**Kick-off memo: keyless drill chuck**

Our dealers sell pillar drills, small mills and lathe tailstocks to repair shops and school workshops. These users change drills many times an hour and lose chuck keys, or leave them in the chuck. We need a keyless drill chuck that one person closes and opens by hand.

**Use**
- It holds plain round shanks from 0.5 to 10 mm.
- The hardest job is a 10 mm drill in steel: 8 N m of torque and 1.5 kN of feed force. The drill must not slip after being tightened by hand to 3 N m.
- After that job it must open again by hand, with no more than 5 N m.
- From closed to fully open takes no more than 12 turns.
- The machines run clockwise when drilling. Tapping is done in other holders.

**Fit**
- It mounts on a JT33 taper arbor: 15.850 mm diameter at the large end, 14.237 mm at the small end, 25.4 mm long.
- To clear the machine guards and keep drilling height, it may be at most 48 mm in diameter and 105 mm long with the jaws in any position.
- Mass is at most 0.8 kg, so that the arbor stays put when the chuck hangs from it.

**Accuracy**
- Runout is at most 0.15 mm in total, measured on a test pin held in the jaws.

**Environment and service**
- It works among chips, cutting oil and damp hands.
- A fitter must be able to free a jam, and to open, clean and regrease the chuck, with ordinary workshop tools.

**Volume and cost**
- We plan 8,000 a year, made in batches.
- Works cost is to be no more than 32 euros, assembled and checked. Please spend it where it buys grip and accuracy.

Processes and suppliers are open. I would like to see a layout with the load cases worked through, and an honest list of what still has to be tested.

The designer's answer:

**Turning 3 N m into grip**

The hard case is the 10 mm shank. Holding 8 N m at a 5 mm radius with a friction of 0.12 takes 8 / (0.12 × 0.005) = 13.3 kN of total jaw force. A hand giving 3 N m can't produce that, so the drilling torque has to do the rest.

The familiar layout has three threaded jaws in slanting bores and a ring nut around them. A nut around three jaws works at a radius of about 15 mm, and there 3 N m gives only about 1.3 kN of thrust. I put one small screw on the axis instead. It pushes three plain jaws forward under a cone, and the cone wedges them inward.

For M10 × 1.5 the pitch diameter is 9.03 mm, the lead angle 3.0 degrees and the friction angle 7.9 degrees. Thrust is torque / (4.51 mm × tan 10.9°), so 3 N m gives 3.4 kN and 8 N m gives 9.2 kN. The lead angle is well below the friction angle, so the setting holds itself. The thread is left-hand: the spindle turns the body clockwise, the drill holds the jaws and screw back, and that lag drives the screw forward.

M12 × 1.75 would be stouter, but its thrust at 8 N m drops to 7.7 kN, and the grip that goes with it holds only 6.9 N m, so the shank would slip before the chuck tightened itself. A 1 mm pitch would need 14.8 turns.

The cone has a half-angle of 20 degrees. Allowing for friction at cone, pusher and shank, the jaws press with about 1.5 times the thrust: 5 kN by hand and 14 kN at 8 N m. At 30 degrees the factor falls to about 1.05. Shallower angles cost length. The jaws move 5.4 mm outward, which takes 14.8 mm of stroke here. Closed length is 62.4 mm plus two strokes, since the screw needs the stroke once inside the body and once in front of it. That gives 92 mm. At 12 degrees it would be 113 mm, over the limit. At 15 degrees it would be 103 mm, but 13.4 turns.

The hood's thrust must return to the body through a face that turns. A plain shoulder at 13.5 mm radius would eat most of the hand torque: thrust at 3 N m would fall to 1.2 kN. So it runs on balls. A bought 25 × 42 × 11 thrust bearing with a 3 mm wall around it already fills the 48 mm. I use 28 loose 3 mm balls running directly on the hardened body and shell, each taking about 330 N of thrust at full load. The pressure on the races, and the case depth it asks for, are still to be worked out. This should also be the cheaper answer, which the costing must show.

**Getting the shank past the jaws**

With the jaws fully open, their tips span 23 mm across the backs. A hood mouth that wide would leave the closed jaws almost no cone to bear on, because their backs reach only 11.7 mm from the axis. So the mouth is 17.6 mm, the closed jaws stand 6 mm out of it, and the open jaws withdraw inside. A shank would then catch on their square tips. The jaw guide deals with this: its fingers fill the space between the jaws and end in a 10.4 mm mouth with a funnel.

The guide has three slots, 5 mm wide, for jaw webs of 4.97 mm. Its cone is 0.11 mm smaller in diameter than the hood's, so the hood can't squeeze the slots shut. Sloping ledges under the jaws' wings spread the jaws on the way back, while T-slots in the pusher's head pull them. No spring is needed. A 4 mm dowel in a notch of the shell turns the guide. At 5 N m and 16 mm radius it sees about 310 N.

The pusher's stem is thinnest at its 8 mm thread undercut. Thrust plus feed is 10.7 kN over 50 mm², or 213 MPa, with 80 MPa of torsion. On large shanks the jaws' feet press outside the stem and bend the head; the metal between its slots stiffens it, but that is still to be tested. Before release, the stresses in its 4 mm floor and at the notch of the undercut must be calculated. On a 10 mm shank about 18 mm of thread engage, with about 39 MPa on the flanks. Closed, 10.2 mm overlap, 9.2 of it full thread.

**A chuck that can be put together**

The body needs a flange in front of the balls and something to hold behind the shell. The 29.6 mm flange can't pass the shell's 24 mm journal bore, so the body goes in from the front and the hand grip must be a separate ring, pressed on from behind. The hood is separate too, on an M36 × 1 right-hand thread with a centring spigot. That lets the jaws go in, and lets a fitter open the chuck. Closing the chuck tightens this thread.

Body, shell, hood, guide and pusher are case-hardening steel 16MnCr5: a hard skin for balls, cone and threads over a tough core. At 8,000 a year in batches, bar on CNC lathes suits them. Forging dies would save little, as the working faces are ground anyway. Grinding and threading ask for a relief behind the taper, an undercut behind the shell's thread and a chamber behind the hood's cone. The jaws are 100Cr6, milled from flat bar, hardened through and ground in sets of three, then coated with carbide grit on their gripping edges. The ring meets nothing that rolls or slides, so to save cost it is free-cutting steel, unhardened. Ring, shell, hood and guide are blackened and oiled. Balls, dowel and grease plug are bought.

The ring's 0.03 mm interference gives about 61 MPa, which holds 61 × π × 22² / 2 × 12.9 × 0.12 = 72 N m, or about 69 once the ring's side hole is taken off, against the 5 N m allowed for opening. It also closes the socket by about 0.02 mm, so the socket is finished last.

Order of assembly:
1. Screw the plug into the shell's grease hole with weak thread lock, stand the shell nose up and lay in the greased balls.
2. Lower in the body.
3. Support the body on its nose and press on the ring, so that the balls carry nothing.
4. Screw in the pusher that was lapped with this body.
5. Press the dowel into the guide and slide the guide in.
6. Hook each jaw into the pusher from the side.
7. With the jaws half open, screw on the hood and tighten it to 30 N m.
8. Grip a mandrel and grind the socket true to the jaws.

The last step removes most of the stacked-up error from the runout. The 0.03 mm plays at journal, guide and jaws remain.

**Against the brief**

- Shanks 0.5 to 10 mm: met. The closed edges leave a 0.2 mm circle. With all play taken up the jaws open to 10.4 mm, which is also the guide's mouth.
- No slip at 8 N m and 1.5 kN after 3 N m by hand: missed on paper, and still to be tested. It needs a shank friction of about 0.12 if the drill's end rests on the pusher, and about 0.16 if the jaws must hold the feed force too, so an oily shank may slip. I have reckoned with only 0.12, so the jaws' gripping edges get a carbide-grit coating, to be tried on oily 10 mm shanks; it adds cost and may take some of the runout. That trial holds up the chuck's release.
- Opening by hand: 9.2 kN × 4.51 mm × tan 4.9° = 3.6 N m against 5. To be tested.
- Turns: met, 9.9 against 12.
- JT33 socket: met, drawn 15.85 to 14.237 mm over 25.4 mm.
- Diameter: met, 43 mm over the knurl. Another 2.5 mm all round, to fill the 48 mm, would add about 0.2 kg and break the mass limit.
- Length: met, 92 mm closed and 86 mm open, against 105.
- Mass: met, about 0.72 kg against 0.8.
- Runout 0.15 mm: to be tested.
- Chips and oil: to be tested. There are no seals. The close journal and the ring shield the balls, but the gaps between the jaws are open. If chips jam them, wipers must be added.
- Damp hands: to be tested, both for grip on the knurled hood and ring and for rust.
- Service: met on paper; flushing the balls is to be tested. A bar in the ring's hole holds the body to free a jam, and strap wrenches on shell and hood open the chuck to clean and grease jaws, guide and pusher. The balls stay shut in unless the ring is pressed off, so the shell has a 1.5 mm grease hole, closed by an M3 set screw. It opens just behind the body's flange, more than 1 mm clear of the balls' running line. With the ring on and the guide out, a fitter turns the shell and presses in thin oil, then grease, through a needle nozzle. The old grease leaves past the flange, where a 0.2 mm gap all round gives 19 mm² against the hole's 1.8. That costs a drilling, a thread and a plug.
- 32 euros: not costed, so not shown; it needs quotes before release. The plain ring, the loose balls and one steel for five pieces serve it.

Some weak spots stay open. Self-tightening fades on small shanks: at 5 mm it would need a friction of 0.23, so those rely on the hand, whose 5 kN holds 1.5 N m there at 0.12. Whether their drills ask for more has yet to be worked out. Running in reverse loosens the grip, so the instructions must forbid it. At full opening the pusher stops 0.6 mm from the arbor's end, so an over-long arbor would be hit; they must limit its length too. The guide's ledges thin to about 0.8 mm at the end of its bore, though they carry only the return of the jaws; the case there must be kept thin enough to leave a tough core.

design.py (build123d, millimetres) builds the pieces and their assembly, and ends with product, the parts list, where each made piece names the folder of its shop programs. Its other words: bodies: what moves as one, the first standing still; joins: how the copies of a body hold; joints: a tree, each at 0 in the pose drawn; stops: copies that meet at the end of a range; loops: pins that close a linkage; couples: gears, screws, belts and cables; order: each copy with the way it comes from, and how far; show: about six seconds of the product at work; stands: false if it is held, hung or bolted down; mounted: what a wall, door or bench holds; along: threaded on before the wire is fixed; part_of: the larger machine; yearly: how many are made in a year; spec: the ratings, loads, sizes and flows of such a product.

FILE: design.py
"""Keyless self-tightening drill chuck, 0 to 10 mm, JT33 socket."""
from math import cos, radians, sin, tan

from build123d import *


# Each made piece has the chuck's axis along z, with z = 0 at its rear face and +z toward the drill.
play = 0.03  # on ground diameters, off the shaft
slide_play = 0.03  # across the jaws
end_play = 0.2  # at the body's flange and the jaws' hooks and wings
thread_play = 0.08  # off the diameters of both male threads as made (6g)
edge = 0.3
drill_point = 0.3  # length of a drill's cone, in diameters
root_r, root_chamfer = 0.5, 0.6  # at loaded shoulders, and the chamfer that clears them
closed_l, cone_angle = 92, 20
stroke = 14.8  # opens the jaws to 10.4 with their play taken up
jaw_count, jaw_clock, hole_clock = 3, 80, 150
knurl_pitch, knurl_teeth, knurl_depth = 1.2, 96, 0.35

# Holding ring
ring_d, ring_l, ring_chamfer, ring_gap = 42.5, 13.5, 0.4, 0.5
ring_z = 2  # the body stands out behind the ring
hole_d = 6.6  # for a tommy bar
ring_grip = 0.03  # interference on the body's tail

# Body
socket_d, socket_end_d, socket_l = 15.85, 14.237, 25.4  # Jacobs taper JT33
relief_d, relief_l = 15, 3.15
passage_d, passage_end = 13, 30
tail_d, journal_d, spigot_d, body_l = 22, 24, 20, 51
flange_d, flange_z, flange_l = 29.6, 32, 5
lead_l, lead_angle = 1.5, 15  # starts the ring on its press fit
ball_d, ball_count, race_r = 3, 28, 1.52

# Shell
waist_d, waist_l, rise_l, band_d, band_end = 37.5, 10, 3.5, 40, 28
register_d, register_l = 37, 2  # centres the hood
hood_thread, hood_pitch = 36, 1  # ISO M36 x 1
undercut_d, undercut_l, thread_chamfer = 34.5, 1.6, 0.7
shell_bore, shell_l = 30, 38.5
pin_d, pin_l, pin_chamfer, pin_hole = 4, 6, 0.4, 3.99  # hardened dowel, pressed in
pin_r, pin_back, vent_d = 11, 3, 2  # the pin bottoms in a vented hole
notch_w, notch_l = 4.1, 5.5
grease_d, grease_back = 1.5, 0.5  # opens behind the body's flange, clear of the balls' running line
plug_d, plug_pitch, plug_l, plug_key = 3, 0.5, 3, 1.5  # set screw ISO M3
plug_sunk, plug_hole_l = 0.2, 4

# Hood
hood_d, hood_l, hood_rear_d = 43, 42, 40.4
knurl_start, knurl_end = 3.5, 22.5
land_d, land_end = 41.5, 26
nose_d, nose_chamfer, mouth_d = 29.3, 0.8, 17.6
hood_thread_end, chamber_d = 10.5, 36.4

# Pusher screw
screw_d, screw_pitch, stem_l = 10, 1.5, 25  # ISO M10 left-hand
stem_neck_d, stem_neck_l, stem_neck_r, stem_chamfer = 8, 3, 1, 1
head_d, floor_l, lip_l = 19.9, 4, 2
tee_w, tee_l, throat_w = 6, 2.6, 3.2  # T-slots, high enough to grind their floors

# Jaw
tip_r, wing_r, web_w, wing_w, back_r = 6.2, 4.5, 5, 6.8, 7.5
grip_flat = 0.1  # taken off the gripping edge
heel_r, neck_w = 11.7, 2.8

# Jaw guide
collar_d, guide_l = 34.5, 47
guide_mouth_d, funnel_l = 10.4, 2  # leads a shank in between the open jaws
cone_play = 0.08  # off the cone's diameter, so that the hood can't close the slots
ledge_w = 7.2
saw_d, saw_r, saw_z = 40, 21, 33.5  # the slots end in the saw's arc

# Sizes that follow, and places along the axis with the jaws closed
slope = tan(radians(cone_angle))
tail_l = ring_z + ring_l
seat_d = tail_d + ring_grip
lead_d = seat_d - 2 * lead_l * tan(radians(lead_angle))
nut_z = passage_end + drill_point * (passage_d - screw_d)  # the thread starts in the drill's cone
shell_z = tail_l + ring_gap
hood_z = shell_z + band_end
hood_root_d = hood_d - 2 * knurl_depth
land_start = knurl_end + (hood_root_d - land_d) / 2
guide_z = flange_z + flange_l + end_play
pusher_z = body_l + stroke - stem_l
floor_z = stem_l + floor_l
pusher_l = floor_z + tee_l + lip_l
jaw_z = pusher_z + floor_z
jaw_l = closed_l - jaw_z
track_l = ball_d + 0.02
shoulder_z = flange_z - track_l - shell_z
grease_z = flange_z - grease_back - shell_z
plug_r = band_d / 2 - plug_sunk - plug_l
plug_floor = band_d / 2 - plug_hole_l
collar_z = shell_z + shell_l - guide_z
pin_z = collar_z - pin_back
pin_floor = pin_r + 2 * drill_point * pin_chamfer
guide_bore_l = pusher_z + pusher_l + 0.6 - guide_z


def cone_d(z):
    """Diameter of the cone that the jaws' backs run on, at z from the back of the chuck."""
    return 2 * (tip_r + (closed_l - z) * slope)


def cone_z(d):
    """Where that cone has the diameter d."""
    return closed_l - (d / 2 - tip_r) / slope


def radii(*points):
    """Half section from (diameter, z) corners."""
    return [(d / 2, z) for d, z in points]


def rims(part, *places):
    """The circular edges at the given (diameter, z)."""
    return [e for e in part.edges().filter_by(GeomType.CIRCLE)
            if any(abs(2 * e.radius - d) < 0.1 and abs(e.arc_center.Z - z) < 0.01 for d, z in places)]


def slant(r, z):
    """Plane square to a jaw's line of travel, with its normal toward the nose."""
    a = radians(cone_angle)
    return Plane((r, 0, z), x_dir=(cos(a), 0, sin(a)), z_dir=(-sin(a), 0, cos(a)))


def diamond_knurl(d, start, end):
    """Solid drum of raised diamonds, d over their points (DIN 82 RGE)."""
    rows = round((end - start) / knurl_pitch)

    def corner(i, j):
        sunk = 0 if (i + j) % 2 == 0 and 0 < j < rows else knurl_depth - 0.02  # the roots lie just above the core
        a = radians(i * 180 / knurl_teeth)
        return (d / 2 - sunk) * cos(a), (d / 2 - sunk) * sin(a), start + (end - start) * j / rows

    flanks = [[corner(i, j), corner(i + side, j), corner(i, row)]
              for j in range(rows + 1) for i in range(j % 2, 2 * knurl_teeth, 2)
              for side in (-1, 1) for row in (j - 1, j + 1) if 0 <= row <= rows]
    ends = [[corner(i, j) for i in range(2 * knurl_teeth)] for j in (0, rows)]
    return Solid(Shell([Face(Wire.make_polygon(corners)) for corners in flanks + ends]))


def make_body():
    flange_end, relief_end = flange_z + flange_l, socket_l + relief_l
    with BuildPart() as body:
        with BuildSketch(Plane.XZ):
            Polygon(*radii(
                (socket_d, 0), (lead_d, 0), (seat_d, lead_l), (seat_d, tail_l), (journal_d - play, tail_l),
                (journal_d - play, flange_z), (flange_d, flange_z), (flange_d, flange_end),
                (spigot_d - play, flange_end), (spigot_d - play, body_l), (screw_d, body_l),
                (screw_d, nut_z), (passage_d, passage_end), (passage_d, relief_end),
                (relief_d, relief_end), (relief_d, socket_l), (socket_end_d, socket_l)), align=None)
        revolve(axis=Axis.Z)
        fillet(rims(body, (journal_d, flange_z)), race_r)  # inner ball race
        fillet(rims(body, (spigot_d, flange_end)), root_r)
        chamfer(rims(body, (socket_d, 0), (lead_d, 0), (journal_d, tail_l), (flange_d, flange_z),
                     (flange_d, flange_end), (spigot_d, body_l)), edge)
    return body.part


def make_holding_ring():
    root_d = ring_d - 2 * knurl_depth
    with BuildPart() as ring:
        with BuildSketch():
            Circle(root_d / 2)
        extrude(amount=ring_l)
        chamfer(rims(ring, (root_d, 0), (root_d, ring_l)), ring_chamfer)
        add(diamond_knurl(ring_d, ring_chamfer, ring_l - ring_chamfer), clean=False)
        with BuildSketch(Plane.XZ):
            Polygon(*radii((0, 0), (tail_d + 2 * edge, 0), (tail_d, edge), (tail_d, ring_l - edge),
                           (tail_d + 2 * edge, ring_l), (0, ring_l)), align=None)
        revolve(axis=Axis.Z, mode=Mode.SUBTRACT, clean=False)
        with Locations(Plane((ring_d / 2, 0, ring_l / 2), z_dir=(1, 0, 0))):
            Hole(hole_d / 2, depth=ring_d / 2)
    return ring.part


def make_shell():
    register_end = band_end + register_l
    thread_start = register_end + undercut_l
    with BuildPart() as shell:
        with BuildSketch(Plane.XZ):
            Polygon(*radii(
                (journal_d, 0), (waist_d, 0), (waist_d, waist_l), (band_d, waist_l + rise_l), (band_d, band_end),
                (register_d - play, band_end), (register_d - play, register_end), (undercut_d, register_end),
                (undercut_d, thread_start), (hood_thread, thread_start), (hood_thread, shell_l),
                (shell_bore, shell_l), (shell_bore, shoulder_z), (journal_d, shoulder_z)), align=None)
        revolve(axis=Axis.Z)
        fillet(rims(shell, (shell_bore, shoulder_z)), race_r)  # outer ball race
        chamfer(rims(shell, (hood_thread, shell_l)), thread_chamfer)
        chamfer(rims(shell, (shell_bore, shell_l)), root_chamfer)
        chamfer(rims(shell, (journal_d, 0), (waist_d, 0), (journal_d, shoulder_z)), edge)
        with BuildSketch(Plane.YZ):  # notch for the drive pin
            with Locations((0, shell_l)):
                RectangleRounded(notch_w, 2 * notch_l, root_r)
        extrude(amount=-hood_thread, mode=Mode.SUBTRACT)
        with BuildSketch(Plane((0, 0, grease_z), x_dir=(0, 1, 0))):  # grease hole, threaded for its plug
            Polygon(*radii((0, 0), (grease_d, 0), (grease_d, plug_floor - drill_point * (plug_d - grease_d)),
                           (plug_d, plug_floor), (plug_d, band_d), (0, band_d)), align=None)
        revolve(axis=Axis((0, 0, grease_z), (1, 0, 0)), mode=Mode.SUBTRACT)
    return shell.part


def make_hood():
    with BuildPart() as inside:
        with BuildSketch(Plane.XZ):
            Polygon(*radii(
                (0, 0), (register_d + 2 * edge, 0), (register_d, edge), (register_d, register_l + edge),
                (hood_thread, register_l + edge + (register_d - hood_thread) / 2), (hood_thread, hood_thread_end),
                (chamber_d, hood_thread_end), (chamber_d, cone_z(chamber_d - play) - hood_z),
                (mouth_d, cone_z(mouth_d - play) - hood_z), (mouth_d, hood_l - edge),
                (mouth_d + 2 * edge, hood_l), (0, hood_l)), align=None)
        revolve(axis=Axis.Z)
    with BuildPart() as hood:
        with BuildSketch(Plane.XZ):
            Polygon(*radii(
                (0, 0), (hood_rear_d, 0), (hood_root_d, knurl_start), (hood_root_d, knurl_end), (land_d, land_start),
                (land_d, land_end), (nose_d, hood_l - nose_chamfer), (nose_d - 2 * nose_chamfer, hood_l),
                (0, hood_l)), align=None)
        revolve(axis=Axis.Z)
        add(diamond_knurl(hood_d, knurl_start, knurl_end), clean=False)
        add(inside.part, mode=Mode.SUBTRACT, clean=False)
    return hood.part


def make_jaw_guide():
    with BuildPart() as slot:
        with BuildSketch(Plane.XZ):  # slot for a jaw's web, sawn in from the nose
            with Locations((saw_r, saw_z)):
                Circle(saw_d / 2)
            with Locations((saw_r - saw_d / 2, saw_z)):
                Rectangle(saw_d, guide_l, align=Align.MIN)
        extrude(amount=web_w / 2, both=True)
        with BuildSketch(slant(wing_r - end_play, closed_l - guide_z)):  # ledges under the jaw's wings
            Rectangle(collar_d, ledge_w, align=(Align.MIN, Align.CENTER))
        extrude(amount=-closed_l)
    with BuildPart() as guide:
        with BuildSketch(Plane.XZ):
            Polygon(*radii(
                (spigot_d, 0), (shell_bore - play, 0), (shell_bore - play, collar_z), (collar_d, collar_z),
                (collar_d, cone_z(collar_d + cone_play) - guide_z), (cone_d(guide_z + guide_l) - cone_play, guide_l),
                (guide_mouth_d, guide_l), (guide_mouth_d, guide_bore_l), (spigot_d, guide_bore_l)), align=None)
        revolve(axis=Axis.Z)
        fillet(rims(guide, (shell_bore, collar_z)), root_r)
        chamfer(rims(guide, (spigot_d, 0), (shell_bore, 0)), root_chamfer)
        chamfer(rims(guide, (guide_mouth_d, guide_l)), funnel_l)
        with PolarLocations(0, jaw_count):
            add(slot.part, mode=Mode.SUBTRACT)
        with BuildSketch(Plane((0, 0, pin_z), x_dir=(0, 1, 0))):  # the drive pin seats in the drill's cone
            Polygon(*radii((0, 0), (vent_d, 0), (vent_d, pin_floor - drill_point * (pin_hole - vent_d)),
                           (pin_hole, pin_floor), (pin_hole, collar_d / 2), (0, collar_d / 2)), align=None)
        revolve(axis=Axis((0, 0, pin_z), (1, 0, 0)), mode=Mode.SUBTRACT)
    return guide.part


def make_pusher_screw():
    with BuildPart() as pusher:
        with BuildSketch(Plane.XZ):
            Polygon(*radii((0, 0), (screw_d, 0), (screw_d, stem_l), (head_d, stem_l), (head_d, pusher_l),
                           (0, pusher_l)), align=None)
            with Locations((stem_neck_d / 2, stem_l)):  # thread undercut
                RectangleRounded(head_d, stem_neck_l, stem_neck_r, align=(Align.MIN, Align.MAX), mode=Mode.SUBTRACT)
        revolve(axis=Axis.Z)
        chamfer(rims(pusher, (screw_d, 0)), stem_chamfer)
        chamfer(rims(pusher, (head_d, stem_l), (head_d, pusher_l)), edge)
        for width, height in (tee_w, tee_l), (throat_w, tee_l + lip_l):
            with BuildSketch(Plane.XY.offset(floor_z)):
                with PolarLocations(head_d / 4, jaw_count):
                    Rectangle(head_d / 2, width)
            extrude(amount=height, mode=Mode.SUBTRACT)
    return pusher.part


def make_jaw():
    wing_h = (tip_r - wing_r) * cos(radians(cone_angle))
    flank = tan(radians(180 / jaw_count))
    with BuildPart() as jaw:
        with BuildSketch(slant(tip_r, jaw_l)):  # T-section with a round back
            with Locations((-back_r, 0)):
                Circle(back_r)
            Rectangle(2 * wing_h, wing_w, mode=Mode.INTERSECT)
            with Locations((-wing_h, 0)):
                Rectangle(jaw_l, web_w - slide_play, align=(Align.MAX, Align.CENTER))
        extrude(amount=2 * jaw_l, both=True)
        with BuildSketch():  # gripping edge, flanks and heel
            Polygon((grip_flat, -grip_flat * flank), (heel_r, -heel_r * flank),
                    (heel_r, heel_r * flank), (grip_flat, grip_flat * flank), align=None)
        extrude(amount=jaw_l, mode=Mode.INTERSECT)
        with BuildSketch(Plane.XY.offset(tee_l - end_play)):  # grooves for the pusher's lips
            Rectangle(3 * heel_r, 2 * wing_w)
            Rectangle(3 * heel_r, neck_w, mode=Mode.SUBTRACT)
        extrude(amount=lip_l + end_play + edge, mode=Mode.SUBTRACT)
    return jaw.part


def make_ball():
    with BuildPart() as ball:
        Sphere(ball_d / 2)
    return ball.part


def make_drive_pin():
    with BuildPart() as pin:
        Cylinder(pin_d / 2, pin_l, align=(Align.CENTER, Align.CENTER, Align.MIN))
        chamfer(pin.edges().filter_by(GeomType.CIRCLE), pin_chamfer)
    return pin.part


def make_grease_plug():
    with BuildPart() as plug:
        Cylinder(plug_d / 2, plug_l, align=(Align.CENTER, Align.CENTER, Align.MIN))
        with BuildSketch(Plane.XY.offset(plug_l)):
            RegularPolygon(plug_key / 2, 6, major_radius=False)
        extrude(amount=-plug_l / 2, mode=Mode.SUBTRACT)
    return plug.part


axis_at = (0, 0, hood_d / 2)
fixed = Location(axis_at, (90, 0, hole_clock))
turning = Location(axis_at, (90, 0, jaw_clock))
jaw_places = [turning * Location((0, 0, jaw_z), (0, 0, k * 360 / jaw_count)) for k in range(jaw_count)]

if __name__ == "__main__":
    jaw, ball = make_jaw(), make_ball()
    track = PolarLocations((shell_bore + journal_d - play) / 4, ball_count).locations
    assembly = Compound(children=[
        fixed * make_body(),  # Body-1
        fixed * Pos(0, 0, ring_z) * make_holding_ring(),  # Holding ring-1
        *[fixed * Pos(0, 0, flange_z - track_l / 2) * place * ball for place in track],  # Ball
        turning * Pos(0, 0, shell_z) * make_shell(),  # Shell-1
        turning * Pos(0, 0, guide_z) * make_jaw_guide(),  # Jaw guide-1
        turning * Location((-pin_r, 0, guide_z + pin_z), (0, -90, 0)) * make_drive_pin(),  # Drive pin-1
        turning * Location((-plug_r, 0, shell_z + grease_z), (0, -90, 0)) * make_grease_plug(),  # Grease plug-1
        turning * Pos(0, 0, hood_z) * make_hood(),  # Hood-1
        turning * Pos(0, 0, pusher_z) * make_pusher_screw(),  # Pusher screw-1
        *[place * jaw for place in jaw_places],  # Jaw
    ])


def way(place, x, y, z):
    """A direction of a piece, in the product's frame."""
    return list(((place * Pos(x, y, z)).position - place.position).normalized())


def thread(male, d, pitch, start, end):
    return {"male": male, "d": d, "pitch": pitch, "from": [0, 0, start], "to": [0, 0, end]}


front, rear = [0, -1, 0], [0, 1, 0]
full_open = 360 * stroke / screw_pitch
jaw_travel = stroke / cos(radians(cone_angle))
jaws = list(enumerate(jaw_places, 1))
case_steel = "case-hardening steel 16MnCr5"

product = {
    "name": "Keyless drill chuck, 0 to 10 mm, JT33",
    "yearly": 8000,
    "pieces": {
        "Body": {"folder": "body", "material": case_steel, "finish": "steel",
                 "threads": [thread(False, screw_d, screw_pitch, nut_z, body_l)]},  # left-hand, listed without its hand
        "Holding ring": {"folder": "holding_ring", "material": "free-cutting steel 11SMnPb30", "finish": "blackened steel"},
        "Shell": {"folder": "shell", "material": case_steel, "finish": "blackened steel",
                  "threads": [thread(True, hood_thread, hood_pitch, band_end + register_l + undercut_l, shell_l),
                              {"male": False, "d": plug_d, "pitch": plug_pitch,
                               "from": [-plug_r, 0, grease_z], "to": [-band_d / 2, 0, grease_z]}]},
        "Hood": {"folder": "hood", "material": case_steel, "finish": "blackened steel",
                 "threads": [thread(False, hood_thread, hood_pitch, register_l, hood_thread_end)]},
        "Jaw guide": {"folder": "jaw_guide", "material": case_steel, "finish": "blackened steel"},
        "Pusher screw": {"folder": "pusher_screw", "material": case_steel, "finish": "steel",
                         "threads": [thread(True, screw_d, screw_pitch, 0, stem_l - stem_neck_l)]},  # left-hand, likewise
        "Jaw": {"folder": "jaw", "material": "bearing steel 100Cr6", "finish": "ground steel"},  # gripping edge coated with carbide grit
        "Ball": {"bought": f"BALL {ball_d}"},
        "Drive pin": {"bought": f"hardened dowel pin {pin_d} m6 x {pin_l}, steel, ISO 8734",
                      "material": "hardened steel, 60 HRC", "finish": "ground steel", "grams": 0.6},
        "Grease plug": {"bought": f"hexagon socket set screw M{plug_d} x {plug_l}, steel, ISO 4026",
                        "material": "hardened steel", "finish": "blackened steel", "grams": 0.1,
                        "threads": [thread(True, plug_d, plug_pitch, 0, plug_l)]},
    },
    "bodies": {
        "body": ["Body-1", "Holding ring-1"],
        "sleeve": ["Shell-1", "Hood-1", "Jaw guide-1", "Drive pin-1", "Grease plug-1"],
        "pusher": ["Pusher screw-1"],
        **{f"jaw {k}": [f"Jaw-{k}"] for k, _ in jaws},
    },
    "joins": [["Drive pin-1", "Jaw guide-1", "press"], ["Holding ring-1", "Body-1", "press"]],
    "joints": [
        {"name": "hood", "type": "hinge", "on": "body", "moves": "sleeve", "at": axis_at, "axis": front, "range": [0, full_open]},
        {"name": "pusher", "type": "slide", "on": "sleeve", "moves": "pusher",
         "at": (turning * Pos(0, 0, jaw_z)).position, "axis": rear, "range": [0, stroke]},
        *[{"name": f"jaw {k}", "type": "slide", "on": "sleeve", "moves": f"jaw {k}",
           "at": (place * Pos(heel_r, 0, jaw_l / 3)).position, "axis": way(place, slope, 0, -1), "range": [0, jaw_travel]}
          for k, place in jaws],
    ],
    # The thread's lead angle of 3 degrees locks itself and keeps the setting.
    "couples": [{"follows": "pusher", "drive": "hood", "ratio": screw_pitch / 360, "between": ["Pusher screw-1", "Body-1"], "left": True}],
    "loops": [{"type": "slot", "between": ["pusher", f"jaw {k}"], "at": (place * Pos(neck_w, 0, tee_l / 2)).position,
               "axis": way(place, 0, 1, 0), "along": way(place, 1, 0, 0)} for k, place in jaws],
    "stops": [{"joint": "pusher", "at": 0, "between": ["Jaw-1", "Jaw-2"]},
              {"joint": "pusher", "at": stroke, "between": ["Pusher screw-1", "Body-1"]}],
    "order": [
        # Balls, journals, pusher thread, T-slots and jaw backs get MoS2 grease; socket and gripping edges stay dry.
        {"put": ["Shell-1"]},
        {"put": ["Grease plug-1"], "from": way(turning, -1, 0, 0), "travel": 10},  # with weak thread lock
        *[{"put": [f"Ball-{k + 1}"], "from": front, "travel": 30} for k in range(ball_count)],
        {"put": ["Body-1"], "from": front, "travel": 55},
        # The body stands on its spigot under the press, so the balls take no load.
        {"put": ["Holding ring-1"], "from": rear, "travel": 20},
        {"put": ["Pusher screw-1"], "from": front, "travel": 15},  # the one that was lapped with this body
        {"group": "guide", "steps": [{"put": ["Jaw guide-1"]}, {"put": ["Drive pin-1"], "from": way(turning, -1, 0, 0), "travel": 10}]},
        {"put": ["@guide"], "from": front, "travel": 40},
        *[{"put": [f"Jaw-{k}"], "from": way(place, 1, 0, 0), "travel": 25} for k, place in jaws],
        {"put": ["Hood-1"], "from": front, "travel": 55},
    ],
    "show": [{"move": {"hood": full_open}, "seconds": 3.5}, {"move": {"hood": 0}, "seconds": 3.5}],
    "stands": False,
    "mounted": ["Body-1"],
    "part_of": "drilling machine",
    "spec": {
        "size": [hood_d, closed_l, hood_d],
        "grams": 720,
        "mates": [["Body-1", "JT33 chuck"]],
        "work": [{"drive": "hood", "by": "hand", "out": "jaw 1", "travel": jaw_travel, "newtons": 1000}],  # at 3 N m
        "loads": [{"joint": "hood", "newton_metres": 8},
                  *[{"on": f"Jaw-{k}", "newtons": 500, "way": rear} for k, _ in jaws]],  # feed force
    },
}
